We build robot tracks, gantry axes and dial tables, each driven by a servo motor at a right angle to its output. Play on reversal limits their accuracy, so we need a precision worm gear reducer with a flange output.

1. Volume and cost: 600 a year. This is a premium product, and accuracy comes before price.
2. Power: ratio 10.33 : 1. Input 3,000 rpm and 10 N m rated. Output 90 N m rated, 140 N m when accelerating. Start-stop duty, with a mean power of a quarter of the rated power.
3. Load on the flange: 100 kg payload; at its face 2,500 N across the axis and 3,500 N along it toward the housing.
4. Play at the flange: at most 1 arcminute. After wear it must be brought back there with hand tools, with the unit in the machine and the oil in.
5. A free passage of at least 25 mm through the output, for our cables and hoses.
6. At most 15 kg, and at most 230 x 195 x 160 mm with shafts and flange.
7. Output flange: outside 63 h8, bore 31.5 H7, eight M6 on a 50 mm circle.
8. Fixed pilots on the output axis: 90 h7 round the flange with eight M5 on 109 mm; 80 mm at the rear with eight M8 on 102 mm.
9. Mounting, flange up, by one of three M8 patterns: bolts right through on 120 x 155 mm, with the output axis 16.5 mm off the middle of the 155; or, on either side parallel to the input shaft, threads on 90 x 78 mm or bolts on 125 x 96 mm.
10. Motor side: 16 mm shaft with a 5 x 5 x 20 key; 60 H8 recess with four M6 on a 60 mm square. Motor, brake, adapter and coupling are ours.
11. Workshop air with dust and coolant splash. No oil may leak.

**Design reasoning**

Heights (z) are measured from the worm's plane, along the output axis.

**Torque, teeth and centre distance**

1. **Load cases.** The flange turns at 3,000 / 10.33 = 290 rpm. With an estimated efficiency of 0.9, 90 N m needs 90 / (10.33 x 0.9) = 9.7 N m at the input, against the motor's 10. That isn't sure: it misses below an efficiency of 90 / (10.33 x 10) = 0.87, which must be measured before release. Accelerating at 140 N m needs 15 N m for a short time.

2. **31 teeth on 3 starts.** This gives the ratio exactly. So does 62 on 6, but its teeth are half as large. The wheel's gaps are 3.2 mm wide at the foot with 31 teeth and would be about 1.6 with 62, too narrow for a stiff cutter.

3. **Centre distance 55.** I estimate 440 MPa on the bronze flanks at 140 N m, where bronze lasts about 500. This stress falls with the centre distance to the power 1.5. At 50 mm it would be 440 x (55/50)^1.5 = 508 MPa, too much. At 63 mm the mass would grow to about 13.6 x (63/55)³ = 20.4 kg, over the limit. At 55 mm and module 2.6 the pitch diameters are 80.6 for the wheel and 29.4 for the worm. At 140 N m the worm's thrust is 140 / 0.0403 = 3.5 kN. The mesh also pushes the shafts apart with 1.4 kN and loads the wheel along its axis with 1.0 kN.

**Closing the play from outside**

4. **A worm with two leads.** Two other ways lose:
   - Moving the worm toward the wheel shifts the motor sideways and upsets teeth that wrap the worm.
   - Two sprung wheel halves leave half the width for each direction, and the flank stress rises to 440 x √2 = 620 MPa.

   Instead, one flank of the thread has a lead of 24.14 mm and the other 24.87. The thread thickens by 0.03 mm per millimetre, so sliding the worm closes the gap. It can go 4 mm in and 1.5 mm out, which takes up 0.12 mm of scatter and wear.

5. **A screwed cartridge moves the worm.** It slides in a 56 mm bore and turns in an M62 x 1.5 thread. One turn changes the gap by 0.045 mm, or 3.8 arcminutes, so 30 degrees is about 0.3 arcminute. Fully in, its nose clears the wheel by about 1.5 mm. A slit collar on the same thread jams against the housing. At 80 N m it puts about 9 kN into the thread, against 3.5 kN of thrust, and a tangential M5 screw then closes it.

6. **Worm bearings.** Two taper bearings 30204 in the cartridge take thrust both ways. A spacer ground 0.02 mm under the measured gap between their cups sets the preload. Their pressure centres lie close together, so the pair acts as one pivot. A ball bearing 6204 at the input end is the second support and slides in its bore with the worm.

**A hole through a loaded output**

7. **Hollow hub, 28 mm bore.** It carries the bronze rim, both output bearings and the flange. Taper bearings 32911 (front) and 32008 (rear) face each other, with pressure centres at about z 46 and -31. Turned the other way round they would spread about 103 mm instead of 77, but would need an adjusting nut on the hub. As built, their cups sit in two covers, and a ground shim under each cover sets both the preload and the wheel's height.

8. **Front bearing load.** The flange load gives 2,500 x 119 / 77 = 3.9 kN. The mesh adds up to 2 kN. That makes 6 kN, against a catalogue rating of about 40.

9. **Separate flange.** The front bearing's cone has a 55 mm bore and can't pass over a 63 mm flange, so the flange goes on after it. Seven M5 screws at 9 kN hold 7 x 9,000 x 0.12 x 0.0215 = 163 N m by friction, against 140, but the 2,500 N across the axis uses up part of the rest. A hardened 6 mm dowel takes the eighth place. Even alone, it would see 230 MPa of shear, where it lasts about 700.

**One iron box for both axes**

10. **Undivided housing.** A split in the worm's plane would cut through the worm's bearing bores. Instead, the 91 mm wheel drops in through a 92 mm bore. Corner pads at z ±56 keep the rear cover, which ends at -55.5, off the host's plate.

11. **Oil.** The level plug lets the worm dip 9 mm and the wheel 4. The front bearing stands above the oil, so it runs in grease over a sealing ring. Three lip seals run on hardened, ground tracks, and five O-rings close the joints.

**Making, at 600 a year**

- Housing, carrier and rear cover: cast iron, sand-cast, then machined. Simple patterns suit this number. The carrier's spigot and bearing seat are turned in one chucking.
- Hub and worm: tempered 42CrMo4, turned, with ground seats. The worm is nitrided, since a quench would distort its flanks, and then lapped.
- Rim: phosphor bronze, turned from cast tube. Its teeth are milled last, on the hub, so that they run true to the bearing seats.
- Flange, cartridge, cap, collar and spacer: C45, turned.
- Shims: DC01 sheet, laser-cut and ground.
- Bought: bearings, seals, O-rings, 30 socket screws, pins, key, circlips, locknut and plugs. The unit has no wiring of its own; the user's cables and hoses go through the hub.

**Assembly and service**

1. Drive the spring pin into the hub, shrink the rim on over it, screw the rim down and cut the teeth.
2. Press the cones onto the hub, the front one over its sealing ring, and grease it. Press the cups into their covers and the front seal into the carrier. Measure and grind the shims.
3. Put the stop circlip into the worm bore. Screw on the rear cover, lower the wheel in and screw on the carrier.
4. Build the taper bearings, spacer and locknut onto the worm, slide on the cartridge and tighten its cap. Wind the worm into mesh from the adjuster's side.
5. Fit the ball bearing, its circlip and the input seal from the other end. Check the contact pattern.
6. Fit collar, flange, rear seal and drain plug. Fill with oil up to the level hole, close the other two plugs and run in.
7. With the unit warm, turn the cartridge in until the play is 0.5 arcminute at the wheel's tightest place, then lock the collar. Resetting after wear repeats only this step, once the collar is loosened.

**Check against the brief**

- Volume: the processes suit it. Cost: not costed.
- Ratio: met, 31/3.
- Torque: to be tested. The flank estimate leaves only 12% at 140 N m.
- Speed and heat: to be tested. At quarter power about 76 W is lost. Over 0.125 m² at 15 W/m²K that is a rise of 41 K.
- Flange loads and payload: met by calculation at the bearings, without the hot hub's preload (see below), for the given forces at the flange's face: 6 kN radially on the front one, and about 6 kN axially on the rear one (3.5 from the flange, 1.0 from the mesh, the rest from the front bearing's taper). With 4 kN radially, the rear one's equivalent load is 0.4 x 4 + 1.6 x 6 = 11 kN, against a rating of about 50.
- Play: missed in a cold unit, and still to be tested in a warm one. The teeth are drawn with 0.006 mm, or 0.5 arcminute, and a warm unit is set to the same at its tightest place. Away from there, the 0.005 mm of run-out allowed on the teeth adds 2 x 0.005 x tan 22.5° = 0.004 mm, which makes 0.010 mm, or 0.9 arcminute. A setting of 0.01 mm would reach 0.014 mm, or 1.2 arcminutes. Whether 0.006 mm is enough has to be found on units measured cold and hot, since too little would make the mesh bind when hot. A wheel and worm 20 K warmer than the housing take up 2 x 55 x 0.000012 x 20 x tan 22.5° = 0.011 mm, and bronze grows more than steel, so the same unit has at least 0.9 arcminute more when cold, or 1.8 in all. No setting meets the limit in both states: the machine must be run warm before accurate work, and the user must accept this before release. Otherwise a way to take up the difference has to be worked out, which the model doesn't have.
- Resetting in place: missed in a cold unit and still to be tested in a warm one, like the play. Hex key, pin wrench and face spanner work from outside, and scatter leaves at least 2.5 of the 4 mm of travel, for 0.075 mm of wear.
- Passage: met, 28 mm against 25.
- Size: met, 207 x 175 x 144 mm against 230 x 195 x 160. The length is the same at both ends of the setting travel.
- Mass: 13.6 kg estimated without the oil, against 15, to be weighed.
- Flange, pilots, mounting and motor faces: met as drawn. The through bolts and the 125 x 96 bolts cross in the lugs, so a unit can use only one of these patterns. A plate across one of the sides covers the level plug or the filler, so the oil must go in first.
- Leaks, dust and splash: to be tested.

Open points, with trade-offs that the buyer must agree to:

- The input shaft moves by up to 5.5 mm when the play is set, so the coupling must allow it.
- At a lead angle of 15 degrees the set doesn't lock itself. The motor's brake must hold a hanging load.
- The worm's taper bearings limit life, at some 3,300 hours of full load at full speed: a 28 kN rating against a load of 4.1 kN gives (28 / 4.1)^3.33 = 600 million turns, preload not counted.
- The output bearings tighten when the hub is warmer than the housing: 72 x 0.000012 x 20 = 0.017 mm for 20 K, and about 0.06 more as the cones grow in diameter, on a cold preload of 0.03. The load and heat from this must be worked out before release, and the shims ground for less preload if they are too high.
- I estimate 50 MPa of shear in the tooth roots at 140 N m, and the bronze lasts 90. That is reached at 140 x 90 / 50 = 250 N m, with nothing left for an error in the estimate, so the drive and the motor's brake must keep emergency stops within 140 N m at the flange.

design.py (build123d, millimetres) builds the pieces and their assembly, and ends with product, the parts list, where each made piece names the folder of its shop programs. Its other words: bodies: what moves as one, the first standing still; joins: how the copies of a body hold; joints: a tree, each at 0 in the pose drawn; after: joints that move first; holds_by: the pair that keeps a setting, or hand, or load; flexible: thin and springy; couples: gears, screws, belts and cables; followers: pushed along until they touch; order: each copy with the way it comes from, and how far; show: about six seconds of the product at work; stands: false if it is held, hung or bolted down; mounted: what a wall, door or bench holds; comes_out: pulls right out; pushed: stays until it is moved on; part_of: the larger machine; yearly: how many are made in a year; spec: the ratings, loads, sizes and flows of such a product; lead: screwed in along its way; tools: tool points with their payload; tolerances: datums, sizes and fits that matter, by piece. Part 1 of 2:

FILE: design.py
"""Precision dual-lead worm reducer, size 55, 10.33 : 1, with keyed input shaft and hollow output flange.

Pieces on the output axis measure z from the worm's plane. Pieces on the worm's axis measure their z from
the middle of the mesh, toward the adjuster. A turned outline is a list of corners (diameter, z, chamfer).
"""

import math

from build123d import *


def tan(degrees):
    return math.tan(math.radians(degrees))


def cos(degrees):
    return math.cos(math.radians(degrees))


# ---------------------------------------------------------------- shop sizes
PITCH = {4: 0.7, 5: 0.8, 6: 1, 8: 1.25}  # ISO coarse threads
CLEARANCE = {5: 5.5, 6: 6.6, 8: 9}
COUNTERBORE = {5: 9, 6: 11}
RUN_OUT = 2  # pitches of drilled hole under a blind thread
MOUTH = 0.3  # countersink of a hole, a side
EDGE, FACE_EDGE = 0.5, 0.8  # broken edge; chamfer of the flange's face and the carrier's pilot
BREAK, COUNTERBORE_BREAK = 0.4, 0.25  # broken edge round a casting's machined face, and at a counterbore's mouth
LEAD_IN, LEAD_OUT = (0.5, 1.4), (1.4, 0.5)  # 20 degree chamfers that a seal passes
SEAT_K5, SEAT_M5, SEAT_N7 = 0.01, 0.02, 0.025  # interference of bearing seats: worm and hub, and the cups in their covers
SEAT_G7 = 0.02  # play of a bearing ring that must slide
KEYWAY_P9, SEAL_PRESS = 0.03, 0.2  # interference of the key, and of a lip seal's rubber case
DOWEL_M6, DOWEL_PRESS = 0.01, 0.02  # a dowel stands over its size, and its hole in the hub is reamed under
PILOT_PLAY, SPIGOT_G6 = 0.03, 0.02  # play of the flange's pilot and the cartridge's guide, and of the covers' spigots
RELIEF_W, RELIEF_DEPTH = 2, 0.25  # grinding relief at a shoulder
GROOVE = {1.5: (1.25, 2), 2: (1.5, 2.7)}  # O-ring cord: depth and width of its groove
STOCK, DRAFT, BLEND = 2.5, 1.5, 2  # castings: machining stock, draft, edge radius
ON_FLATS, ON_CORNERS = range(0, 360, 45), [22.5 + 45 * k for k in range(8)]  # the two sets of eight holes
ON_FACE = (Align.CENTER, Align.CENTER, Align.MIN)

# ---------------------------------------------------------------- worm set
CENTRES = 55
STARTS, TEETH, MODULE, PRESSURE_ANGLE = 3, 31, 2.6, 22.5  # form ZA: the flanks are straight in a section through the worm's axis
WHEEL_PITCH_D = TEETH * MODULE
WORM_PITCH_D = 2 * CENTRES - WHEEL_PITCH_D
AXIAL_PITCH = math.pi * MODULE
LEAD = STARTS * AXIAL_PITCH
# Dual lead: the thread thickens by 0.03 a millimetre toward the adjuster. Each flank of the wheel is generated by its own flank of the worm.
LEAD_SPLIT = 0.015
FLANK_LEAD = {side: LEAD * (1 - side * LEAD_SPLIT) for side in (-1, 1)}
BACKLASH = 0.006  # at the pitch circle, 0.5 arcminute, which run-out raises to 0.9; it is set warm, after running in, at the wheel's tightest place
THREAD_T, THREAD_HALF = 4.65, 20  # the thread's thickness at the middle of the mesh, more than the bronze tooth's, and half its length
WORM_D, WORM_ROOT_D = 33, 23.7
THROAT_D, THROAT_R = 85.6, 16  # the wheel's throat and its arc
ROOT_DEPTH, ROOT_FLARE = 1.13, 0.06  # the round roots of its teeth under the worm's tip, and how much deeper they run out at the faces
HOB_D = WORM_D + 0.4  # how far the generating flank runs on past the worm's tip
KEY_ANGLE = 120
THREAD_PHASE = (180 / STARTS - KEY_ANGLE) % (360 / STARTS)  # from the keyway to the middle of a groove, at the middle of the mesh
SETTING_IN, SETTING_OUT = 4, 1.5  # travel of the worm: 0.045 of scatter either way, and 0.075 more for wear

# ---------------------------------------------------------------- bought units
FRONT_BEARING = (55, 80, 17, 17, 14)  # 32911: bore, outside, width over all, of the cone, of the cup
REAR_BEARING = (40, 68, 19, 19, 14.5)  # 32008
WORM_BEARING = (20, 47, 15.25, 14, 12)  # 30204
BALL_BEARING = (20, 47, 14)  # 6204
FRONT_SEAL, REAR_SEAL, INPUT_SEAL = (63, 80, 9), (38, 62, 7), (18, 47, 7)  # DIN 3760: shaft, bore, width
DOWEL_D, DOWEL_L, DOWEL_SUNK, DOWEL_HOLE = 6, 24, 10, 11  # ISO 8735 and ISO 8752; a pin's length in the hub, and its hole there
SPRING_PIN_L = 35  # it enters the hot rim and clocks it before the rim reaches its seat
NILOS_D, NILOS_T = 78, 0.3  # sealing ring under the front bearing
LOCKNUT_D, LOCKNUT_W, LOCKNUT_PITCH = 32, 7.6, 1
CLIP_GROOVE_D, CLIP_GROOVE_W, CLIP_W, CLIP_LAND = 19, 1.3, 1.2, 2  # DIN 471 for a shaft of 20
STOP_GROOVE_D, STOP_GROOVE_W, STOP_CLIP_W = 49.5, 1.85, 1.75  # DIN 472 for a bore of 47

# ---------------------------------------------------------------- housing
PAD_Z, BODY_Z, BOSS_Z = 56, 39, 41.5  # corner pads, body and octagon bosses, each side of the worm's plane
BODY_X = 74.5
MIDDLE_Y, PAD_Y, BODY_Y = -16.5, 87.5, 84  # the housing's middle; long pads and end walls each side of it
PAD_X = 28.5  # inner edge of a long pad
LUG_X, LUG_DEPTH, LUG_DRAFT, LUG_BEVEL = 46.3, 19.5, 6, (1.5, 2.3)
GUSSET_RISE, GUSSET_BLEND, TAP_BOSS_R = 0.75, 1.5, 8.5
GUSSET_TOE = PAD_X + BODY_Z * tan(DRAFT)
OCTAGON, BOSS_BLEND, BOSS_FACE_D = 118, 1, 129
BOLT_X, BOLT_Y = 120, 155  # holes for M8 bolts along the output axis
CROSS_X, CROSS_Z = 125, 96  # M8 bolts through the lugs
FOOT_X, FOOT_Z, FOOT_DEPTH = 90, 78, 12  # M8 threads in the long pads
SEAT_X, SEAT_W, SEAT_L, SEAT_R, SEAT_Y, SEAT_Z = 62, 7.5, 21, 3.5, 67.5, 38.6  # milled seat for a bolt head behind each lug
END_X = 77.5  # adapter face and adjuster boss
ADAPTER, ADAPTER_R = 79, 6
RECESS_D, RECESS_DEPTH, ADAPTER_HOLES, ADAPTER_DEPTH = 60, 3, 60, 10  # motor adapter's pilot and four M6
ADJUSTER_BOSS_D, ADJUSTER_BOSS_X, TURNED_D, TURNED_X = 83, 69.5, 82, 75.5
MAIN_BORE, COVER_CIRCLE, COVER_THREAD = 92, 104, 12.4  # bore and depth of thread
WALL, ROOM_R, ROOM_BLEND = 8, 30, 4  # the oil room
BLOCK_X, BLOCK_Y = (-40, 40), -19  # walls thickened round the worm's bearings
RING_Z, RING_D = 24, 114  # walls thickened under the cover screws
PLUG_THREAD, PLUG_PITCH, PLUG_SPOT_D, PLUG_SUNK, PLUG_WALL = 16, 1.5, 25, 3.5, 14  # DIN 908
PLUG_BREAK = 0.6  # chamfer of a spot face's rim, 0.3 more or less as the wall leans
PLUG_HEAD_D, PLUG_HEAD_H, PLUG_L, PLUG_KEY, WASHER_D, WASHER_T = 21, 3, 12, 8, 20, 1.5
PLUG_TAP, PLUG_DRILL = 14.5, 17  # depths from the seat
VENT_Z, DRAIN_Y, DRAIN_Z, VENT_D = 15, 22, -23.5, 2
PLUG_SEATS = LEVEL_SEAT, DRAIN_SEAT, VENT_SEAT = [  # with the flange up; in other mountings the vent plug takes the highest port
    Plane((0, MIDDLE_Y - BODY_Y + PLUG_SUNK, 0), x_dir=(1, 0, 0), z_dir=(0, -1, 0)),  # level: the worm dips 9, the wheel 4
    Plane((PLUG_SUNK - BODY_X, DRAIN_Y, DRAIN_Z), x_dir=(0, 1, 0), z_dir=(-1, 0, 0)),  # drain, at the room's floor
    Plane((0, MIDDLE_Y + BODY_Y - PLUG_SUNK, VENT_Z), x_dir=(1, 0, 0), z_dir=(0, 1, 0)),  # filler and vent, over the oil and far from the worm
]
WORM_AXIS = Plane((0, -CENTRES, 0), x_dir=(0, 1, 0), z_dir=(1, 0, 0))

# ---------------------------------------------------------------- output carrier, rear cover and shims
# Each shim is ground to its measured gap, between 0.6 and 1.4 and within 0.01: the pair centres the wheel on the worm and preloads the bearings by 0.03.
SHIM_T, SHIM_D, SHIM_BORE, SHIM_HOLE = 1, 117, 93, 7
COVER_Z = BOSS_Z + SHIM_T
SPIGOT_D, SPIGOT_Z, SPIGOT_RING_Z = MAIN_BORE - SPIGOT_G6, 31, 36
CARRIER_D, CARRIER_Z, NECK_D, NECK_Z, PILOT_D, PILOT_Z = 123, 58, 89, 69, 90, 80.5
MOUNT_CIRCLE, MOUNT_DEPTH, HEAD_SUNK = 109, 9, 6.3  # depth of thread
FRONT_CUP_Z, FRONT_RIB_D, FRONT_SEAL_Z = 62, 73, 71
FRONT_CONE_Z = FRONT_CUP_Z - FRONT_BEARING[2]
SHOULDER_Z = FRONT_CONE_Z - NILOS_T
REAR_FACE_Z, REAR_PILOT_D, REAR_Z, REAR_CIRCLE, OCTAGON_R = 53.5, 80, 55.5, 102, 4  # rear cover
REAR_CUP_Z, REAR_RIB_D = 46, 60
REAR_CONE_Z, REAR_SEAL_Z = REAR_CUP_Z - REAR_BEARING[2], REAR_Z - REAR_SEAL[2]
FRONT_CUP_D, REAR_CUP_D = FRONT_BEARING[1] - SEAT_N7, REAR_BEARING[1] - SEAT_N7

CARRIER_OUTSIDE = [
    (SPIGOT_D, SPIGOT_Z, 1), (SPIGOT_D, COVER_Z), (CARRIER_D, COVER_Z, EDGE), (CARRIER_D, CARRIER_Z, EDGE),
    (NECK_D, CARRIER_Z, EDGE), (NECK_D, NECK_Z - 1), (PILOT_D, NECK_Z), (PILOT_D, PILOT_Z, FACE_EDGE)]
CARRIER_INSIDE = [
    (FRONT_BEARING[1] + 1, SPIGOT_Z, EDGE), (FRONT_BEARING[1] + 1, FRONT_CONE_Z), (FRONT_CUP_D, FRONT_CONE_Z + 2),
    (FRONT_CUP_D, FRONT_CUP_Z), (FRONT_RIB_D, FRONT_CUP_Z), (FRONT_RIB_D, FRONT_SEAL_Z), (FRONT_SEAL[1], FRONT_SEAL_Z),
    (FRONT_SEAL[1], PILOT_Z, 1)]
COVER_OUTSIDE = [(SPIGOT_D, SPIGOT_Z, 1), (SPIGOT_D, REAR_FACE_Z), (REAR_PILOT_D, REAR_FACE_Z), (REAR_PILOT_D, REAR_Z, EDGE)]
COVER_INSIDE = [
    (REAR_CUP_D, SPIGOT_Z, EDGE), (REAR_CUP_D, REAR_CUP_Z), (REAR_RIB_D, REAR_CUP_Z), (REAR_RIB_D, REAR_SEAL_Z),
    (REAR_SEAL[1], REAR_SEAL_Z), (REAR_SEAL[1], REAR_Z, LEAD_OUT)]

# ---------------------------------------------------------------- flange, hub and rim
FLANGE_D, FLANGE_BORE, FLANGE_Z, TOOL_CIRCLE, TOOL_DEPTH = 63, 31.5, 88, 50, 10  # diameters of ISO 9409-1-50, eight M6
FLANGE_CIRCLE, FLANGE_HEAD_Z = 43, 80
HUB_BORE, HUB_Z = 28, 70
SKIRT_D, SKIRT_Z, SKIRT_RING_Z, FLANGE_THREAD = 54, 63.5, 66.5, 12  # the flange's pilot on the hub
RIM_D, RIM_HALF, RIM_BORE, RIM_SHRINK, RIM_CIRCLE, RIM_THREAD = 91, 11, 46, 0.06, 61, 12
WEB_D, WEB_Z, SHOULDER_D = 72, 29, 62
FRONT_SEAT_D, REAR_SEAT_D = FRONT_BEARING[0] + SEAT_M5, REAR_BEARING[0] + SEAT_M5
REAR_TRACK_Z = -47.5  # the seal's hardened track is stepped under the cone's seat
FLANGE_SCREW_ANGLES = range(45, 360, 45)  # the dowel takes the eighth place
RIM_SCREW_ANGLES = range(30, 360, 60)

FLANGE_OUTSIDE = [(FLANGE_D, SKIRT_Z, LEAD_IN), (FLANGE_D, FLANGE_Z, FACE_EDGE)]
FLANGE_INSIDE = [(SKIRT_D, SKIRT_Z, LEAD_IN), (SKIRT_D, HUB_Z), (FLANGE_BORE, HUB_Z, EDGE), (FLANGE_BORE, FLANGE_Z, FACE_EDGE)]
HUB_OUTSIDE = [
    (REAR_SEAL[0], -REAR_Z, LEAD_IN), (REAR_SEAL[0], REAR_TRACK_Z), (REAR_SEAT_D, REAR_TRACK_Z + 2),
    (REAR_SEAT_D, -REAR_CONE_Z), (RIM_BORE - EDGE, -REAR_CONE_Z, 0.3),
    (RIM_BORE - EDGE, -RIM_HALF - 2), (RIM_BORE + RIM_SHRINK, -RIM_HALF - 1), (RIM_BORE + RIM_SHRINK, RIM_HALF),
    (WEB_D, RIM_HALF, EDGE), (WEB_D, WEB_Z, EDGE), (SHOULDER_D, WEB_Z), (SHOULDER_D, SHOULDER_Z, EDGE),
    (FRONT_SEAT_D, SHOULDER_Z), (FRONT_SEAT_D, FRONT_CUP_Z), (SKIRT_D - PILOT_PLAY, FRONT_CUP_Z + 1),
    (SKIRT_D - PILOT_PLAY, HUB_Z, EDGE)]
HUB_INSIDE = [(HUB_BORE, -REAR_Z, 1), (HUB_BORE, HUB_Z, EDGE)]
HUB_RELIEFS = [(d - 2 * RELIEF_DEPTH, z, z + RELIEF_W) for d, z in (
    (REAR_BEARING[0], -REAR_CONE_Z - RELIEF_W), (RIM_BORE, RIM_HALF - RELIEF_W), (FRONT_BEARING[0], SHOULDER_Z))]
RIM_OUTSIDE = [(RIM_D, -RIM_HALF, 1), (RIM_D, RIM_HALF, 1)]
RIM_INSIDE = [(RIM_BORE, -RIM_HALF, EDGE), (RIM_BORE, RIM_HALF, EDGE)]

# ---------------------------------------------------------------- worm shaft and adjuster
INPUT_D, INPUT_END, INPUT_SHOULDER = 16, -113, -86
KEY_W, KEY_L, KEYWAY_DEPTH, KEY_Z = 5, 20, 3, -99.5  # DIN 6885 A
END_CENTRE_D, END_THREAD, END_DRILL = 8, 12.5, 17  # DIN 332 centre hole M5, by which the floating bearing is drawn onto its seat
JOURNAL_D = WORM_BEARING[0] + SEAT_K5
FLOATING_SEAT_D, CUP_SEAT_D = BALL_BEARING[1] + SEAT_G7, WORM_BEARING[1] + SEAT_G7
BALL_Z, BALL_SHOULDER_D = -46, 24  # the floating bearing's shoulder, which passes the wheel's throat
WORM_NECK_D, WORM_SHOULDER_D, NECK_END, WORM_END, CENTRE_D = 23, 26, 36, 82, 4
CARTRIDGE_START, CUP_Z = 41, 44
# The cones are clamped back to back, and the cap, at 50 N m, clamps the cups on the spacer. It is ground 0.02 under their measured gap, which is the preload.
SPACER_W, SPACER_D, SPACER_BORE = 2 * (WORM_BEARING[2] - WORM_BEARING[4]), 46.9, 42.5
CONE_Z = CUP_Z + WORM_BEARING[2] - WORM_BEARING[3]
SPACER_Z, PAIR_Z = CUP_Z + WORM_BEARING[4], CUP_Z + WORM_BEARING[2]
LOCKNUT_Z, CAP_START = PAIR_Z + WORM_BEARING[3], PAIR_Z + WORM_BEARING[2]
CLIP_Z = BALL_Z - BALL_BEARING[2]
JOURNAL_START = CLIP_Z - CLIP_GROOVE_W - CLIP_LAND
TRACK_END = JOURNAL_START - 1.5  # the seal's track is stepped under the bearing's seat
STOP_Z = BALL_Z + SETTING_OUT  # a circlip ends the outward travel; with the worm's circlip off, the cartridge screws the worm out of the bearing against it
NUT_RELIEF = (WORM_BEARING[0] - 1.6, LOCKNUT_Z - 2.5, LOCKNUT_Z - EDGE)  # diameter, from, to
ADJUSTER_D, FINE_PITCH, CARTRIDGE_END = 62, 1.5, 94
GUIDE_D, GUIDE_END, GUIDE_RING_Z, CARTRIDGE_RIB_D = 56, 62, 50, 40
SLOT_W, SLOT_DEPTH, SLOT_ANGLE = 6, 2, 45  # for a face spanner
CAP_D, CAP_THREAD_Z, CAP_END, CAP_RING_Z, CAP_ROOM_D, CAP_ROOM_Z = 50, 83, 93.5, 77.3, 40, 83.3
PIN_D, PIN_CIRCLE, PIN_DEPTH = 5, 36, 5  # for a pin spanner
THREAD_RELIEF = 3
CAP_RELIEF = (CAP_D + EDGE, CAP_THREAD_Z - THREAD_RELIEF, CAP_THREAD_Z)
COLLAR_D, COLLAR_W, SLIT = 83, 12, 0.8
# With its screw snug, the collar is jammed on the housing at 80 N m: 9 kN in the thread against 3.5 kN of thrust. Then the screw is tightened.
HOOK_D, HOOK_DEPTH, HOOK_ANGLES = 6, 5, (270, 330)  # holes for a pin wrench DIN 1810 B
CLAMP_Y, CLAMP_HEAD_X, CLAMP_THREAD = 36, -11, 10.3  # depth of thread
INPUT_SEAL_Z = RECESS_DEPTH - END_X + INPUT_SEAL[2]

ADAPTER_FACE = Plane((-END_X, -CENTRES, 0), x_dir=(0, 1, 0), z_dir=(-1, 0, 0))
CLAMP_SEAT = Plane((CLAMP_HEAD_X, CLAMP_Y, COLLAR_W / 2), x_dir=(0, 1, 0), z_dir=(-1, 0, 0))
HOOK_SEATS = [Plane((COLLAR_D / 2 * cos(a), COLLAR_D / 2 * cos(a - 90), COLLAR_W / 2), z_dir=(cos(a), cos(a - 90), 0)) for a in HOOK_ANGLES]
KEY_SEAT = Plane((INPUT_D / 2 - KEYWAY_DEPTH, 0, KEY_Z), x_dir=(0, 0, 1), z_dir=(1, 0, 0))
GUIDE_STOP = GUIDE_END - SETTING_IN  # the cartridge's thread meets this step at the end of its travel
BORE_RELIEF = (ADJUSTER_D + EDGE, GUIDE_STOP, GUIDE_STOP + THREAD_RELIEF)
STOP_GROOVE = (STOP_GROOVE_D, STOP_Z + STOP_CLIP_W - STOP_GROOVE_W, STOP_Z + STOP_CLIP_W)

COVER_BORE = [(MAIN_BORE, 0), (MAIN_BORE, BOSS_Z, (1, tan(30))), (BOSS_FACE_D, BOSS_Z), (BOSS_FACE_D, PAD_Z)]
WORM_BORE = [
    (RECESS_D + 2 * BREAK, -END_X), (RECESS_D, BREAK - END_X), (RECESS_D, RECESS_DEPTH - END_X), (FLOATING_SEAT_D, RECESS_DEPTH - END_X, (tan(30), 1)),
    (FLOATING_SEAT_D, BLOCK_X[0] + WALL), (WORM_D / 2, BLOCK_X[0] + WALL), (WORM_D / 2, BLOCK_X[1] - WALL),
    (GUIDE_D, BLOCK_X[1] - WALL), (GUIDE_D, GUIDE_STOP, LEAD_OUT), (ADJUSTER_D, GUIDE_STOP), (ADJUSTER_D, END_X)]
TURNED_BOSS = ([(2 * TURNED_D, TURNED_X), (2 * TURNED_D, END_X + 1)],
               [(TURNED_D, TURNED_X, FACE_EDGE), (TURNED_D, END_X - EDGE), (TURNED_D - 2 - 2 * EDGE, END_X + 1)])
WORM_OUTSIDE = [
    (INPUT_D, INPUT_END, 1), (INPUT_D, INPUT_SHOULDER), (INPUT_SEAL[0], INPUT_SHOULDER + 3), (INPUT_SEAL[0], TRACK_END),
    (JOURNAL_D, JOURNAL_START), (JOURNAL_D, BALL_Z), (BALL_SHOULDER_D, BALL_Z), (BALL_SHOULDER_D, BALL_Z + 4),
    (WORM_NECK_D, BALL_Z + 6), (WORM_NECK_D, -THREAD_HALF - 2), (WORM_D, 2 - THREAD_HALF), (WORM_D, THREAD_HALF - 2),
    (WORM_NECK_D, THREAD_HALF + 2), (WORM_NECK_D, NECK_END), (WORM_SHOULDER_D, NECK_END + 4), (WORM_SHOULDER_D, CONE_Z, 0.3),
    (JOURNAL_D, CONE_Z), (JOURNAL_D, NUT_RELIEF[1]), (WORM_BEARING[0], NUT_RELIEF[2]), (WORM_BEARING[0], WORM_END, 0.8)]
WORM_RELIEFS = [(WORM_BEARING[0] - 2 * RELIEF_DEPTH, z, z + RELIEF_W) for z in (CONE_Z, BALL_Z - RELIEF_W)]
CLIP_GROOVE = (CLIP_GROOVE_D, CLIP_Z - CLIP_GROOVE_W, CLIP_Z)
SPACER_OUTSIDE = [(SPACER_D, 0), (SPACER_D, SPACER_W)]
SPACER_INSIDE = [(SPACER_BORE, 0), (SPACER_BORE, SPACER_W)]
CARTRIDGE_OUTSIDE = [
    (GUIDE_D - PILOT_PLAY, CARTRIDGE_START, LEAD_IN), (GUIDE_D - PILOT_PLAY, GUIDE_END), (ADJUSTER_D, GUIDE_END, 1), (ADJUSTER_D, CARTRIDGE_END, 1)]
CARTRIDGE_INSIDE = [
    (CARTRIDGE_RIB_D, CARTRIDGE_START, EDGE), (CARTRIDGE_RIB_D, CUP_Z), (CUP_SEAT_D, CUP_Z),
    (CUP_SEAT_D, CAP_THREAD_Z - THREAD_RELIEF, (1, 0.6)), (CAP_D, CAP_THREAD_Z - THREAD_RELIEF), (CAP_D, CARTRIDGE_END, 0.2)]
CAP_OUTSIDE = [(WORM_BEARING[1] - 0.06, CAP_START, 0.3), (WORM_BEARING[1] - 0.06, CAP_THREAD_Z), (CAP_D, CAP_THREAD_Z, 1), (CAP_D, CAP_END, 1)]
CAP_INSIDE = [(CAP_ROOM_D, CAP_START, 0.3), (CAP_ROOM_D, CAP_ROOM_Z), (0, CAP_ROOM_Z), (0, CAP_END)]
COLLAR_OUTSIDE = [(COLLAR_D, 0, EDGE), (COLLAR_D, COLLAR_W, 1)]
COLLAR_INSIDE = [(ADJUSTER_D, 0, 0.2), (ADJUSTER_D, COLLAR_W, 0.2)]


# ---------------------------------------------------------------- helpers
def broken(corners):
    """The points of a closed outline with its chamfers cut. A pair gives a chamfer's two legs."""
    points = []
    for k, (d, z, *size) in enumerate(corners):
        if not size:
            points.append((d, z))
            continue
        legs = size[0] if isinstance(size[0], tuple) else size * 2
        for (d1, z1, *_), leg in zip((corners[k - 1], corners[(k + 1) % len(corners)]), legs):
            share = leg / math.hypot((d1 - d) / 2, z1 - z)
            points.append((d + (d1 - d) * share, z + (z1 - z) * share))
    return points


def outline(outside, inside=None):
    """The points round a turned piece's half section: up the outside and down the inside."""
    inside = inside or [(0, outside[0][1]), (0, outside[-1][1])]
    turned = [(*c[:2], c[2][::-1]) if len(c) > 2 and isinstance(c[2], tuple) else c for c in inside[::-1]]
    return broken(outside + turned)


def half_section(outside, inside=None):
    with BuildSketch(Plane.XZ) as section:
        with BuildLine():
            Polyline([(d / 2, z) for d, z in outline(outside, inside)], close=True)
        make_face()
    return section.sketch


def band(d0, d1, z0, z1):
    """The half section of a plain ring or groove."""
    return half_section([(d1, z0), (d1, z1)], [(d0, z0), (d0, z1)])


def ring_groove(bore, cord, z):
    """Bottom diameter and ends of the groove for an O-ring that seals in that bore."""
    depth, width = GROOVE[cord]
    return bore - 2 * depth, z - width / 2, z + width / 2


def cut_groove(d, z0, z1):
    revolve(band(d, d + 8, z0, z1), Axis.Z, mode=Mode.SUBTRACT)


def drilled(d, depth):
    CounterSinkHole(d / 2, d / 2 + MOUTH, depth, counter_sink_angle=90)


def tapped(d, depth):
    drilled(d, depth)
    Hole((d - PITCH[d]) / 2, depth + RUN_OUT * PITCH[d])


def reamed(d, depth):
    drilled(d, depth)
    Hole(round(d - 0.2, 1) / 2, depth + 1)


def counterbored(d, sunk, depth):
    """The hole for a sunk cap screw."""
    Hole(CLEARANCE[d] / 2, depth)
    CounterSinkHole(COUNTERBORE[d] / 2, COUNTERBORE[d] / 2 + COUNTERBORE_BREAK, sunk, counter_sink_angle=90)


def break_outline(face):
    """Breaks the edges round a machined face, but for those that lie in the parting."""
    chamfer([edge for edge in face.outer_wire().edges() if edge.center().Z > BREAK], BREAK)


def circle(d, angles, z=0):
    """Places on a bolt circle."""
    return [(d / 2 * cos(a), d / 2 * cos(a - 90), z) for a in angles]


def nearest(shapes, *points):
    return [min(shapes, key=lambda shape: shape.distance_to(point)) for point in points]


def lean(z):
    return z * tan(DRAFT)


def drafted(distance, x=0, y=0):
    """An upright plane that leans in from the parting."""
    return Plane((distance * x, distance * y, 0), z_dir=(x, y, tan(DRAFT)))


# ---------------------------------------------------------------- housing
def lug_x(z):
    return LUG_X - (PAD_Z - z) * tan(LUG_DRAFT)


def lug_y(z):
    return PAD_Y - LUG_DEPTH - (PAD_Z - z) * tan(LUG_DRAFT)


def gusset_z(x):
    return BODY_Z + (x - GUSSET_TOE) * GUSSET_RISE


def plug_break_z(seat):
    """How far over a plug's seat the chamfer of its spot face begins."""
    return PLUG_SUNK - lean(abs(seat.origin.Z)) - PLUG_BREAK


def housing_corner():
    """An eighth of the casting about the housing's middle: body, long pad, lug, gusset and the boss over a thread."""
    front, top, heel = PAD_Y + STOCK + lean(PAD_Z), PAD_Z + STOCK, LUG_X + 4
    with BuildPart() as corner:
        with BuildSketch(Plane.XZ):
            Polygon((0, 0), (BODY_X, 0), (BODY_X - lean(BODY_Z), BODY_Z), (0, BODY_Z), align=None)
        extrude(amount=-BODY_Y)
        split(bisect_by=drafted(BODY_Y, y=1), keep=Keep.BOTTOM)
        with BuildPart():  # lug, with the round boss beside it
            with BuildSketch(Plane.XZ.offset(-front)) as lug:
                Polygon((FOOT_X / 2, 0), (BODY_X, 0), (BODY_X - lean(top), top), (lug_x(top), top), (lug_x(BODY_Z), BODY_Z), align=None)
                with Locations((FOOT_X / 2, FOOT_Z / 2)):
                    Circle(TAP_BOSS_R)
                fillet(nearest(lug.vertices(), (FOOT_X / 2, FOOT_Z / 2 + TAP_BOSS_R)), BLEND)
            extrude(amount=front - lug_y(0))
            split(bisect_by=Plane((0, lug_y(0), 0), z_dir=(0, -1, tan(LUG_DRAFT))), keep=Keep.BOTTOM)
        fillet(nearest(corner.edges(), (lug_x(PAD_Z), lug_y(PAD_Z), PAD_Z)), BLEND)
        fillet(nearest(corner.edges(), (BOLT_X / 2, lug_y(BODY_Z), BODY_Z)), BLEND)
        fillet(nearest(corner.edges(), (BODY_X, BODY_Y / 2, BODY_Z), (PAD_X / 2, BODY_Y, BODY_Z)), BLEND)
        with BuildPart() as gusset:  # long pad, rising into the gusset
            with BuildSketch(Plane.XZ.offset(-front)) as pad:
                Polygon((PAD_X, 0), (heel, 0), (heel, gusset_z(heel)), (GUSSET_TOE, BODY_Z), align=None)
                fillet(nearest(pad.vertices(), (GUSSET_TOE, BODY_Z)), BLEND)
            extrude(amount=LUG_DEPTH)
            ridge = (LUG_X, BODY_Y, gusset_z(LUG_X))
            split(bisect_by=Plane(ridge, z_dir=Vector(1, -1, 0).cross(Vector(1, 0, GUSSET_RISE))), keep=Keep.BOTTOM)
            fillet(nearest(gusset.edges(), (FOOT_X / 2, BODY_Y, gusset_z(FOOT_X / 2))), BLEND)
        fillet(nearest(corner.edges(), (PAD_X, BODY_Y, BODY_Z / 4)), GUSSET_BLEND)
        split(bisect_by=drafted(front, y=1), keep=Keep.BOTTOM)
        split(bisect_by=Plane((0, PAD_Y - LUG_BEVEL[0], PAD_Z), z_dir=(0, LUG_BEVEL[1], LUG_BEVEL[0])), keep=Keep.BOTTOM)
        bevel_ends = [(x, PAD_Y - LUG_BEVEL[0] / 2, PAD_Z - LUG_BEVEL[1] / 2) for x in (LUG_X, BODY_X - lean(PAD_Z))]
        fillet(nearest(corner.edges(), *bevel_ends), GUSSET_BLEND)
    return corner.part


def housing_half(corner):
    """The outside of the casting above its parting, with its machining stock."""
    end = END_X + STOCK + lean(BODY_Z)
    with BuildPart() as half:
        with Locations((0, MIDDLE_Y, 0)):
            add(corner)
        mirror(about=Plane.XZ.offset(-MIDDLE_Y))
        mirror(about=Plane.YZ)
        with BuildSketch(Plane.XY.offset(BODY_Z)):  # octagon boss
            RegularPolygon(OCTAGON / 2, 8, major_radius=False, rotation=ON_CORNERS[0])
        extrude(amount=BOSS_Z + STOCK - BODY_Z, taper=DRAFT)
        fillet(nearest(half.edges(), *circle(OCTAGON, ON_FLATS, BODY_Z)), BOSS_BLEND)
        with BuildPart():
            with BuildSketch(WORM_AXIS.offset(-end)) as adapter:  # square face for a motor adapter
                Trapezoid(ADAPTER, BODY_Z, 90 - DRAFT, align=(Align.CENTER, Align.MIN))
                fillet(adapter.vertices().group_by(Axis.Y)[-1], ADAPTER_R)
            extrude(amount=end - BODY_X + 2 * BLEND)
            with BuildSketch(Plane.XY.shift_origin(WORM_AXIS.origin)) as boss:  # round boss of the adjuster
                radius, back = ADJUSTER_BOSS_D / 2, ADJUSTER_BOSS_X
                Polygon((back, radius - WALL), (end, radius - WALL), (end, radius), (back + BLEND, radius), align=None)
                Polygon((BODY_X - BLEND, 0), (end, 0), (end, radius - WALL), (BODY_X - BLEND, radius - WALL), align=None)
                fillet(nearest(boss.vertices(), (back, radius)), BLEND)
            revolve(axis=Axis(WORM_AXIS.origin, WORM_AXIS.z_dir), revolution_arc=180)
            for way in (-1, 1):
                split(bisect_by=drafted(end, x=way), keep=Keep.BOTTOM)
    return half.part


def housing_room():
    """The oil room, as its core forms it."""
    side, front, back, top = BODY_X - WALL, MIDDLE_Y - BODY_Y + WALL, MIDDLE_Y + BODY_Y - WALL, BODY_Z - WALL
    with BuildPart() as room:
        with BuildSketch() as plan:
            Polygon((BLOCK_X[0], front), (BLOCK_X[1], front), (BLOCK_X[1], BLOCK_Y), (side, BLOCK_Y), (side, back), (-side, back),
                    (-side, BLOCK_Y), (BLOCK_X[0], BLOCK_Y), align=None)
            corners = plan.vertices().group_by(Axis.Y)
            fillet(corners[0] + corners[1], 2 * ROOM_BLEND + BLEND)
            fillet(plan.vertices().group_by(Axis.Y)[-1], ROOM_R)
        extrude(amount=top, taper=DRAFT)
        fillet(room.faces().sort_by(Axis.Z)[-1].edges(), ROOM_BLEND)
        revolve(half_section([(RING_D, RING_Z), (RING_D + 2 * (BODY_Z - RING_Z), BODY_Z)]), Axis.Z, mode=Mode.SUBTRACT)
        mirror(about=Plane.XY)
        with Locations(*[seat.offset(PLUG_SUNK - PLUG_WALL) for seat in PLUG_SEATS]):
            Cone(PLUG_SPOT_D / 2, PLUG_SPOT_D / 2 + WALL / 2, WALL, align=ON_FACE, mode=Mode.SUBTRACT)
    return room.part


def machined_corner():
    """The corner with its two pads and its three holes."""
    with BuildPart() as corner:
        add(housing_corner())
        Box(2 * END_X, 2 * PAD_Y, 2 * PAD_Z, mode=Mode.INTERSECT)
        for axis in (Axis.Y, Axis.Z):
            break_outline(corner.faces().sort_by(axis)[-1])
        with Locations((BOLT_X / 2, BOLT_Y / 2, PAD_Z)):
            drilled(CLEARANCE[8], PAD_Z)
        with Locations(Plane((CROSS_X / 2, PAD_Y, CROSS_Z / 2), z_dir=(0, 1, 0))):
            drilled(CLEARANCE[8], PAD_Y - SEAT_Y)
        with Locations(Plane((FOOT_X / 2, PAD_Y, FOOT_Z / 2), z_dir=(0, 1, 0))):
            tapped(8, FOOT_DEPTH)
    return corner.part


def make_housing():
    worm_axis = Axis(WORM_AXIS.origin, WORM_AXIS.z_dir)
    with BuildPart() as housing:
        add(housing_half(machined_corner()))
        Box(2 * END_X, 4 * PAD_Y, 4 * PAD_Z, mode=Mode.INTERSECT)
        break_outline(housing.faces().sort_by(Axis.X)[0])
        with BuildSketch(Plane((0, MIDDLE_Y, SEAT_Z))):
            with GridLocations(2 * SEAT_X, 2 * SEAT_Y - SEAT_W, 2, 2):
                RectangleRounded(SEAT_L, SEAT_W, SEAT_R)
        extrude(amount=PAD_Z, mode=Mode.SUBTRACT)
        revolve(half_section(COVER_BORE), Axis.Z, mode=Mode.SUBTRACT)
        break_outline(housing.faces().filter_by(Plane.XY).sort_by_distance((0, 0, BOSS_Z))[0])
        with Locations(*circle(COVER_CIRCLE, ON_CORNERS, BOSS_Z)):
            tapped(6, COVER_THREAD)
        with Locations(ADAPTER_FACE):
            with GridLocations(ADAPTER_HOLES, ADAPTER_HOLES, 2, 2):
                tapped(6, ADAPTER_DEPTH)
        for section in (half_section(WORM_BORE), band(ADJUSTER_D - 1, *BORE_RELIEF), band(BALL_BEARING[1] - 1, *STOP_GROOVE), half_section(*TURNED_BOSS)):
            revolve(WORM_AXIS.location * section, worm_axis, mode=Mode.SUBTRACT)
        mirror(about=Plane.XY)
        add(housing_room(), mode=Mode.SUBTRACT)
        with Locations(*PLUG_SEATS):
            Cylinder(PLUG_SPOT_D / 2, 2 * PLUG_SUNK, align=ON_FACE, mode=Mode.SUBTRACT)
            Hole(PLUG_THREAD / 2, PLUG_TAP)
            Hole((PLUG_THREAD - PLUG_PITCH) / 2, PLUG_DRILL)
        with Locations(*[seat.offset(plug_break_z(seat)) for seat in PLUG_SEATS]):
            Cone(PLUG_SPOT_D / 2, PLUG_SPOT_D / 2 + PLUG_SUNK, PLUG_SUNK, align=ON_FACE, mode=Mode.SUBTRACT)
    return housing.part


# ---------------------------------------------------------------- output side
def make_output_carrier():
    with BuildPart() as carrier:
        revolve(half_section(CARRIER_OUTSIDE, CARRIER_INSIDE), Axis.Z)
        cut_groove(*ring_groove(MAIN_BORE, 2, SPIGOT_RING_Z))
        with Locations(*circle(COVER_CIRCLE, ON_CORNERS, CARRIER_Z)):
            counterbored(6, HEAD_SUNK, CARRIER_Z - BOSS_Z)
        with Locations(*circle(MOUNT_CIRCLE, ON_FLATS, CARRIER_Z)):
            tapped(5, MOUNT_DEPTH)
    return carrier.part


def cover_octagon(z):
    """The rear cover's cast outline at that height."""
    with BuildSketch(Plane.XY.offset(z)) as octagon:
        RegularPolygon(OCTAGON / 2 - lean(z - COVER_Z), 8, major_radius=False, rotation=ON_CORNERS[0])
        fillet(octagon.vertices(), OCTAGON_R - lean(z - COVER_Z))
    return octagon.sketch


def make_rear_cover():
    with BuildPart() as cover:
        extrude(cover_octagon(COVER_Z), REAR_FACE_Z - COVER_Z, taper=DRAFT)
        break_outline(cover.faces().sort_by(Axis.Z)[-1])
        Cylinder(REAR_PILOT_D / 2, REAR_Z, align=ON_FACE, mode=Mode.SUBTRACT)
        revolve(half_section(COVER_OUTSIDE, COVER_INSIDE), Axis.Z)
        cut_groove(*ring_groove(MAIN_BORE, 2, SPIGOT_RING_Z))
        with Locations(*circle(COVER_CIRCLE, ON_CORNERS, REAR_FACE_Z)):
            counterbored(6, HEAD_SUNK, REAR_FACE_Z - BOSS_Z)
        with Locations(*circle(REAR_CIRCLE, ON_FLATS, REAR_FACE_Z)):
            drilled(8, REAR_FACE_Z - BOSS_Z)
    return cover.part


def make_output_shim():
    with BuildPart() as shim:
        with BuildSketch():
            Circle(SHIM_D / 2)
            Circle(SHIM_BORE / 2, mode=Mode.SUBTRACT)
            with Locations(*circle(COVER_CIRCLE, ON_CORNERS)):
                Circle(SHIM_HOLE / 2, mode=Mode.SUBTRACT)
        extrude(amount=SHIM_T)
    return shim.part


def make_output_flange():
    with BuildPart() as flange:
        revolve(half_section(FLANGE_OUTSIDE, FLANGE_INSIDE), Axis.Z)
        with Locations(*circle(FLANGE_CIRCLE, FLANGE_SCREW_ANGLES, FLANGE_Z)):
            counterbored(5, FLANGE_Z - FLANGE_HEAD_Z, FLANGE_Z - SKIRT_Z)
        with Locations(*circle(FLANGE_CIRCLE, [0], FLANGE_Z)):
            drilled(DOWEL_D, FLANGE_Z - SKIRT_Z)
        with Locations(*circle(TOOL_CIRCLE, ON_CORNERS, FLANGE_Z)):
            tapped(6, TOOL_DEPTH)
    return flange.part


def make_hollow_hub():
    with BuildPart() as hub:
        revolve(half_section(HUB_OUTSIDE, HUB_INSIDE), Axis.Z)
        for groove in (*HUB_RELIEFS, ring_groove(SKIRT_D, 1.5, SKIRT_RING_Z)):
            cut_groove(*groove)
        with Locations(*circle(FLANGE_CIRCLE, FLANGE_SCREW_ANGLES, HUB_Z)):
            tapped(5, FLANGE_THREAD)
        with Locations(*circle(FLANGE_CIRCLE, [0], HUB_Z)):
            reamed(DOWEL_D - DOWEL_PRESS, DOWEL_HOLE)
        with Locations(Plane((0, 0, RIM_HALF), x_dir=(1, 0, 0), z_dir=(0, 0, -1))):
            with Locations(*circle(RIM_CIRCLE, RIM_SCREW_ANGLES)):
                tapped(5, RIM_THREAD)
            with Locations(*circle(RIM_CIRCLE, [0])):
                drilled(DOWEL_D, DOWEL_HOLE)
    return hub.part


def flank_z(side, turn, d):
    """Where a flank of the worm's first groove lies at diameter d, so many degrees on from the middle of the mesh."""
    return FLANK_LEAD[side] * turn / 360 + side * (AXIAL_PITCH - THREAD_T + (d - WORM_PITCH_D) * tan(PRESSURE_ANGLE)) / 2


def wheel_flank(side, r, z):
    """The point at radius r and height z on a flank of the gap that faces the worm: the farthest that the thread reaches as the pair rolls through."""
    rolling_r = FLANK_LEAD[-side] * TEETH / STARTS / (2 * math.pi)
    sweep = math.acos((CENTRES - math.sqrt(HOB_D ** 2 / 4 - z ** 2)) / r)

    def reach(swing):
        across = CENTRES - r * math.cos(swing)
        flank = flank_z(-side, math.degrees(math.atan2(z, across)) + side * 180 / STARTS, 2 * math.hypot(across, z)) + side * BACKLASH / 2
        return side * (swing + (flank - r * math.sin(swing)) / rolling_r)

    angle = side * max(reach(sweep * k / 100) for k in range(-100, 101))
    return r * math.sin(angle), -r * math.cos(angle)


def tooth_gap(z):
    """That gap in the wheel's section at z: two generated flanks and a round root."""
    foot_r = CENTRES - math.sqrt(WORM_D ** 2 / 4 - z ** 2)
    steps = [(k / 9) ** 2.2 for k in range(10)]
    radii = [foot_r + (RIM_D / 2 + 0.4 - foot_r) * step for step in steps]
    left, right = ([Vector(wheel_flank(side, r, z)) for r in radii] for side in (-1, 1))
    with BuildSketch(Plane.XY.offset(z)) as gap:
        with BuildLine():
            for flank in (left, right):
                add(Edge.make_spline(flank, parameters=steps))
            run_on = 4 / 3 * (ROOT_DEPTH + ROOT_FLARE * (z / RIM_HALF) ** 2) / (radii[1] - foot_r)
            Bezier(left[0], *[flank[0] + (flank[0] - flank[1]) * run_on for flank in (left, right)], right[0])
            Line(left[-1], right[-1])
        make_face()
    return gap.sketch


def make_wheel_rim():
    # The teeth wrap the worm and bear along 24 mm of line or more. Flanks: 355 MPa at 90 N m and 440 at 140, where the bronze lasts 500.
    # Roots: 4.6 thick, 50 MPa of shear at 140 N m, where it lasts 90. They are cut last, on the hub and from its bearing seats, within 0.005 of run-out.
    with BuildPart() as rim:
        revolve(half_section(RIM_OUTSIDE, RIM_INSIDE), Axis.Z)
        Torus(THROAT_D / 2 + THROAT_R, THROAT_R, mode=Mode.SUBTRACT)
        with Locations(Plane((0, 0, -RIM_HALF), x_dir=(1, 0, 0), z_dir=(0, 0, -1))):
            with Locations(*circle(RIM_CIRCLE, RIM_SCREW_ANGLES)):
                drilled(CLEARANCE[5], 2 * RIM_HALF)
            with Locations(*circle(RIM_CIRCLE, [0])):
                drilled(DOWEL_D, 2 * RIM_HALF)
        gap = loft([tooth_gap((RIM_HALF + 0.2) * k / 6) for k in range(-6, 7)], mode=Mode.PRIVATE)
        with PolarLocations(0, TEETH):
            add(gap, mode=Mode.SUBTRACT)
    return rim.part


# ---------------------------------------------------------------- worm side
def worm_groove(turn):
    """The section of the first groove in a plane through the axis."""
    with BuildSketch(Plane.XZ.rotated((0, 0, THREAD_PHASE + turn))) as groove:
        Polygon([(d / 2, flank_z(side, turn, d)) for side in (-1, 1) for d in (WORM_ROOT_D, WORM_D + 0.6)[::-side]], align=None)
    return groove.sketch


def make_worm_shaft():
    with BuildPart() as worm:
        revolve(half_section(WORM_OUTSIDE), Axis.Z)
        for groove in (CLIP_GROOVE, *WORM_RELIEFS, NUT_RELIEF):
            cut_groove(*groove)
        with Locations(Plane((0, 0, WORM_END), z_dir=(0, 0, -1))):  # centre holes
            Cone(CENTRE_D / 2, 0, CENTRE_D / 2 / tan(30), align=ON_FACE, mode=Mode.SUBTRACT)
        with Locations(Plane((0, 0, INPUT_END), z_dir=(0, 0, -1))):
            CounterSinkHole(5 / 2, END_CENTRE_D / 2, END_THREAD, counter_sink_angle=60)
            Hole((5 - PITCH[5]) / 2, END_DRILL)
        with BuildSketch(KEY_SEAT):
            SlotOverall(KEY_L, KEY_W - KEYWAY_P9)
        extrude(amount=KEY_W, mode=Mode.SUBTRACT)
        for way in (-1, 1):  # the grooves, from the middle toward each end
            groove = loft([worm_groove(way * turn) for turn in range(0, 361, 15)], mode=Mode.PRIVATE)
            with PolarLocations(0, STARTS):
                add(groove, mode=Mode.SUBTRACT)
    return worm.part


def make_bearing_spacer():
    with BuildPart() as spacer:
        revolve(half_section(SPACER_OUTSIDE, SPACER_INSIDE), Axis.Z)
    return spacer.part


def make_adjuster_cartridge():
    with BuildPart() as cartridge:
        revolve(half_section(CARTRIDGE_OUTSIDE, CARTRIDGE_INSIDE), Axis.Z)
        cut_groove(*ring_groove(GUIDE_D, 2, GUIDE_RING_Z))
        revolve(band(CAP_D - 1, *CAP_RELIEF), Axis.Z, mode=Mode.SUBTRACT)
        with Locations((0, 0, CARTRIDGE_END)):
            Box(2 * ADJUSTER_D, SLOT_W, 2 * SLOT_DEPTH, mode=Mode.SUBTRACT)
    return cartridge.part


def make_cartridge_cap():
    with BuildPart() as cap:
        revolve(half_section(CAP_OUTSIDE, CAP_INSIDE), Axis.Z)
        cut_groove(*ring_groove(WORM_BEARING[1], 2, CAP_RING_Z))
        with Locations(*circle(PIN_CIRCLE, (0, 180), CAP_END)):
            drilled(PIN_D, PIN_DEPTH)
    return cap.part


def make_clamp_collar():
    with BuildPart() as collar:
        revolve(half_section(COLLAR_OUTSIDE, COLLAR_INSIDE), Axis.Z)
        with Locations(CLAMP_SEAT):
            Cylinder(COUNTERBORE[5] / 2, COLLAR_D / 2, align=ON_FACE, mode=Mode.SUBTRACT)
            Hole(CLEARANCE[5] / 2, -CLAMP_HEAD_X)
        with Locations(CLAMP_SEAT.offset(CLAMP_HEAD_X)):
            Hole(5 / 2, CLAMP_THREAD)
            Hole((5 - PITCH[5]) / 2, CLAMP_THREAD + 2 * PITCH[5])
        with Locations(*HOOK_SEATS):
            Hole(HOOK_D / 2, HOOK_DEPTH)
        Box(SLIT, COLLAR_D, COLLAR_W, align=(Align.CENTER, Align.MIN, Align.MIN), mode=Mode.SUBTRACT)
    return collar.part


# ---------------------------------------------------------------- bought parts
CUP_ANGLE, CONE_ANGLE = 14, 10


def raceway(size, z):
    """Radius of a taper bearing's outer raceway; z = 0 is the back of its cup."""
    bore, outside, _, _, cup = size
    return outside / 2 - (outside - bore) / 15 - (cup - z) * tan(CUP_ANGLE)


def make_taper_cup(size):
    _, outside, _, _, width = size
    with BuildPart() as cup:
        revolve(half_section([(outside, 0, 1), (outside, width, 0.3)], [(2 * raceway(size, z), z) for z in (0, width)]), Axis.Z)
    return cup.part


def make_taper_cone(size):
    """Inner ring with its rollers and cage."""
    bore, outside, back, width, cup = size
    front, roller_d, start, length = back - width, (outside - bore) / 5, 2.6, cup - 3
    tilt, taper = (CUP_ANGLE + CONE_ANGLE) / 2, (CUP_ANGLE - CONE_ANGLE) / 2
    axis_r = raceway(size, start) - 0.02 - roller_d / 2 * cos(taper) / cos(CUP_ANGLE)
    track = lambda z: 2 * (axis_r - roller_d / 2 / cos(CONE_ANGLE) + (z - start) * tan(CONE_ANGLE) + 0.15)
    cage = lambda z, out: (2 * (axis_r + (z - start) * tan(tilt) + out), z)
    low, high = start + 0.2, start + length + 0.4
    with BuildPart() as cone:
        revolve(half_section([(track(low) + 1.6, front), (track(low) + 1.6, low), (track(low), low), (track(high), high),
                              (track(high) + roller_d * 0.7, high), (track(high) + roller_d * 0.7, back)], [(bore, front, 0.5), (bore, back, 1)]), Axis.Z)
        with PolarLocations(axis_r, int(2 * math.pi * axis_r / (roller_d + 1.5))):
            with Locations(Location((0, 0, start), (0, tilt, 0))):
                Cone(roller_d / 2, roller_d / 2 + length * tan(taper), length, align=ON_FACE)
        revolve(half_section([cage(z, 1.2) for z in (1, high + 0.4)], [cage(z, 0.4) for z in (1, high + 0.4)]), Axis.Z)
    return cone.part


def make_ball_ring(inner):
    """One ring of the ball bearing; the inner one carries the balls and their cage."""
    bore, outside, width = BALL_BEARING
    middle, ball = (bore + outside) / 2, 7.9
    land = 0.6 * ball
    with BuildPart() as ring:
        if inner:
            revolve(half_section([(middle - land, 0), (middle - land, width)], [(bore, 0, 1), (bore, width, 1)]), Axis.Z)
        else:
            revolve(half_section([(outside, 0, 1), (outside, width, 1)], [(middle + land, 0), (middle + land, width)]), Axis.Z)
        with Locations((0, 0, width / 2)):
            Torus(middle / 2, ball / 2 + (-0.1 if inner else 0.02), mode=Mode.SUBTRACT)
            if inner:
                with PolarLocations(middle / 2, 8, start_angle=22.5):
                    Sphere(ball / 2)
        if inner:
            revolve(band(middle - 2, middle + 2, width / 2 - 0.8, width / 2 + 0.8), Axis.Z)
    return ring.part


def make_lip_seal(size):
    """DIN 3760 AS: the lip looks toward z = 0, the closed back carries a groove and twelve mould marks."""
    shaft, bore, width = size
    middle = (shaft + bore) / 2
    with BuildPart() as seal:
        revolve(half_section(
            [(bore - 3.2, 0), (bore + SEAL_PRESS, 0, 0.6), (bore + SEAL_PRESS, width, 0.4)],
            [(bore - 3.2, width - 2), (shaft + 3.6, width - 2), (shaft + 4.6, 1.2), (shaft + 1.6, 1.2), (shaft - 0.3, 2.4),
             (shaft + 1.6, width - 2.2), (shaft + 0.1, width - 0.6), (shaft + 0.1, width)]), Axis.Z)
        revolve(band(middle + 2.4, middle + 3.2, width - 0.3, width), Axis.Z, mode=Mode.SUBTRACT)
        with Locations((0, 0, width)):
            with PolarLocations(middle / 2 - 0.6, 12, start_angle=7):
                Box(2.6, 2.6, 1.2, mode=Mode.SUBTRACT)
    return seal.part


def make_o_ring(bore, cord):
    with BuildPart() as ring:
        Torus(bore / 2 - GROOVE[cord][0] + cord / 2, cord / 2)
    return ring.part

def make_cap_screw(d, length):
    head, key = {5: (8.5, 4), 6: (10, 5)}[d]
    with BuildPart() as screw:
        revolve(half_section([(d, -length, 0.6), (d, 0), (head, 0), (head, d, head / 20)]), Axis.Z)
        with BuildSketch(Plane.XY.offset(d)):
            RegularPolygon(key / 2, 6, major_radius=False)
        extrude(amount=-0.55 * d, mode=Mode.SUBTRACT)
        with Locations(Plane((0, 0, 0.45 * d), z_dir=(0, 0, -1))):  # the socket's coned floor
            Cone(0.48 * key, 0, key / 5, align=ON_FACE, mode=Mode.SUBTRACT)
    return screw.part


def make_dowel():
    with BuildPart() as dowel:
        revolve(half_section([(DOWEL_D + DOWEL_M6, 0, 0.6), (DOWEL_D + DOWEL_M6, DOWEL_L, 0.3)]), Axis.Z)
        with Locations((0, 0, DOWEL_L)):
            Hole(2, DOWEL_D)
    return dowel.part


def make_spring_pin():
    """ISO 8752, squeezed to the size of its hole."""
    bore = DOWEL_D - 2 * 1.2
    with BuildPart() as pin:
        revolve(half_section([(DOWEL_D, 0, (0.4, 1.2)), (DOWEL_D, SPRING_PIN_L, (1.2, 0.4))], [(bore, 0), (bore, SPRING_PIN_L)]), Axis.Z)
        Box(DOWEL_D, 0.4, SPRING_PIN_L, align=(Align.MIN, Align.CENTER, Align.MIN), mode=Mode.SUBTRACT)
    return pin.part


def make_key():
    with BuildPart() as key:
        with BuildSketch():
            SlotOverall(KEY_L, KEY_W)
        extrude(amount=KEY_W)
        chamfer(key.edges().filter_by(Plane.XY), 0.3)
    return key.part


def make_locknut():
    with BuildPart() as nut:
        revolve(half_section([(LOCKNUT_D, 0, 2), (LOCKNUT_D, LOCKNUT_W, EDGE)], [(WORM_BEARING[0], 0), (WORM_BEARING[0], LOCKNUT_W)]), Axis.Z)
        with PolarLocations(LOCKNUT_D / 2, 4):
            Box(4, 4, 2 * LOCKNUT_W, mode=Mode.SUBTRACT)
    return nut.part


def make_circlip():
    with BuildPart() as clip:
        with BuildSketch():
            with Locations((-0.5, 0)):
                Circle(CLIP_GROOVE_D / 2 + 2.1)
            with PolarLocations(CLIP_GROOVE_D / 2 + 2, 2, start_angle=-14, angular_range=56):
                Circle(2)
                Circle(1, mode=Mode.SUBTRACT)
            Circle(CLIP_GROOVE_D / 2, mode=Mode.SUBTRACT)
            Rectangle(CLIP_GROOVE_D, 1.8, align=(Align.MIN, Align.CENTER), mode=Mode.SUBTRACT)
        extrude(amount=CLIP_W)
    return clip.part


def make_stop_circlip():
    with BuildPart() as clip:
        with BuildSketch():
            Circle(STOP_GROOVE_D / 2)
            with Locations((1, 0)):
                Circle(STOP_GROOVE_D / 2 - 3.4, mode=Mode.SUBTRACT)
            with PolarLocations(STOP_GROOVE_D / 2 - 3.6, 2, start_angle=-20, angular_range=80):
                Circle(2.8)
                Circle(1.25, mode=Mode.SUBTRACT)
            Rectangle(STOP_GROOVE_D, 10, align=(Align.MIN, Align.CENTER), mode=Mode.SUBTRACT)
        extrude(amount=STOP_CLIP_W)
    return clip.part


def make_nilos_ring():
    """Clamped under the front cone, its lip runs on the cup's face and keeps the grease in the bearing."""
    bore, lip = FRONT_BEARING[0] + 0.1, NILOS_T + FRONT_BEARING[2] - FRONT_BEARING[4]
    with BuildPart() as ring:
        revolve(half_section([(bore, 0), (NILOS_D, 0, 1.2), (NILOS_D, lip)], [(bore, NILOS_T), (NILOS_D - 2 * NILOS_T, NILOS_T, 1), (NILOS_D - 2 * NILOS_T, lip)]), Axis.Z)
    return ring.part


def make_oil_plug():
    with BuildPart() as plug:
        revolve(half_section([(PLUG_THREAD, -PLUG_L, 1), (PLUG_THREAD, 0), (PLUG_HEAD_D, 0), (PLUG_HEAD_D, PLUG_HEAD_H, EDGE)]), Axis.Z)
        with BuildSketch(Plane.XY.offset(PLUG_HEAD_H)):
            RegularPolygon(PLUG_KEY / 2, 6, major_radius=False)
        extrude(amount=-7.5, mode=Mode.SUBTRACT)
    return plug.part


def make_vent_plug():
    """The same plug with an air passage; its baffle and filter are not drawn"""
    with BuildPart() as plug:
        add(make_oil_plug())
        Hole(VENT_D / 2, PLUG_L)
    return plug.part


def make_plug_washer():
    with BuildPart() as washer:
        revolve(band(PLUG_THREAD + 0.2, WASHER_D, 0, WASHER_T), Axis.Z)
    return washer.part


if __name__ == "__main__":
    front = Pos(0, 0, PAD_Z)
    rear = front * Rot(180, 0, 0)
    adjuster = front * WORM_AXIS.location
    worm = adjuster * Rot(0, 0, KEY_ANGLE)
    collar = adjuster * Pos(0, 0, END_X)
    over = Rot(180, 0, 0)
    screws = {size: make_cap_screw(*size) for size in ((5, 20), (5, 30), (6, 16), (6, 20))}
    shim, spigot_ring = make_output_shim(), make_o_ring(MAIN_BORE, 2)
    worm_cup, worm_cone = make_taper_cup(WORM_BEARING), make_taper_cone(WORM_BEARING)
    plug, washer = make_oil_plug(), make_plug_washer()
    assembly = Compound(children=[
        front * make_housing(),  # Housing-1
        front * make_output_carrier(),  # Output carrier-1
        rear * make_rear_cover(),  # Rear cover-1
        *[side * Pos(0, 0, BOSS_Z) * shim for side in (front, rear)],  # Output shim
        *[side * Pos(0, 0, SPIGOT_RING_Z) * spigot_ring for side in (front, rear)],  # Spigot O-ring
        *[front * Pos(at) * screws[6, 20] for at in circle(COVER_CIRCLE, ON_CORNERS, CARRIER_Z - HEAD_SUNK)],  # Carrier screw
        *[rear * Pos(at) * screws[6, 16] for at in circle(COVER_CIRCLE, ON_CORNERS, REAR_FACE_Z - HEAD_SUNK)],  # Cover screw
        front * Pos(0, 0, FRONT_SEAL_Z) * make_lip_seal(FRONT_SEAL),  # Front seal-1
        rear * Pos(0, 0, REAR_SEAL_Z) * make_lip_seal(REAR_SEAL),  # Rear seal-1
        adjuster * Pos(0, 0, INPUT_SEAL_Z) * over * make_lip_seal(INPUT_SEAL),  # Input seal-1
        front * Pos(0, 0, FRONT_CUP_Z) * over * make_taper_cup(FRONT_BEARING),  # Front bearing cup-1
        front * Pos(0, 0, FRONT_CUP_Z) * over * make_taper_cone(FRONT_BEARING),  # Front bearing cone-1
        rear * Pos(0, 0, REAR_CUP_Z) * over * make_taper_cup(REAR_BEARING),  # Rear bearing cup-1
        rear * Pos(0, 0, REAR_CUP_Z) * over * make_taper_cone(REAR_BEARING),  # Rear bearing cone-1
        front * Pos(0, 0, SHOULDER_Z) * make_nilos_ring(),  # Grease ring-1
        front * make_hollow_hub(),  # Hollow hub-1
        front * make_wheel_rim(),  # Wheel rim-1
        *[rear * Pos(at) * screws[5, 30] for at in circle(RIM_CIRCLE, RIM_SCREW_ANGLES, RIM_HALF)],  # Rim screw, thread lock
        rear * Pos(RIM_CIRCLE / 2, 0, -RIM_HALF - DOWEL_SUNK) * make_spring_pin(),  # Rim spring pin-1
        front * Pos(FLANGE_CIRCLE / 2, 0, HUB_Z - DOWEL_SUNK) * make_dowel(),  # Flange dowel-1
        front * Pos(0, 0, SKIRT_RING_Z) * make_o_ring(SKIRT_D, 1.5),  # Flange O-ring-1
        front * make_output_flange(),  # Output flange-1
        *[front * Pos(at) * screws[5, 20] for at in circle(FLANGE_CIRCLE, FLANGE_SCREW_ANGLES, FLANGE_HEAD_Z)],  # Flange screw, thread lock
        worm * make_worm_shaft(),  # Worm shaft-1
        worm * KEY_SEAT.location * make_key(),  # Input key-1
        *[adjuster * at * worm_cup for at in (Pos(0, 0, CUP_Z), Pos(0, 0, CAP_START) * over)],  # Worm bearing cup
        *[adjuster * at * worm_cone for at in (Pos(0, 0, CUP_Z), Pos(0, 0, CAP_START) * over)],  # Worm bearing cone
        adjuster * Pos(0, 0, SPACER_Z) * make_bearing_spacer(),  # Bearing spacer-1
        worm * Pos(0, 0, LOCKNUT_Z) * make_locknut(),  # Worm locknut-1
        worm * Pos(0, 0, CLIP_Z) * make_ball_ring(inner=True),  # Floating bearing inner ring-1
        worm * Pos(0, 0, CLIP_Z) * make_ball_ring(inner=False),  # Floating bearing outer ring-1
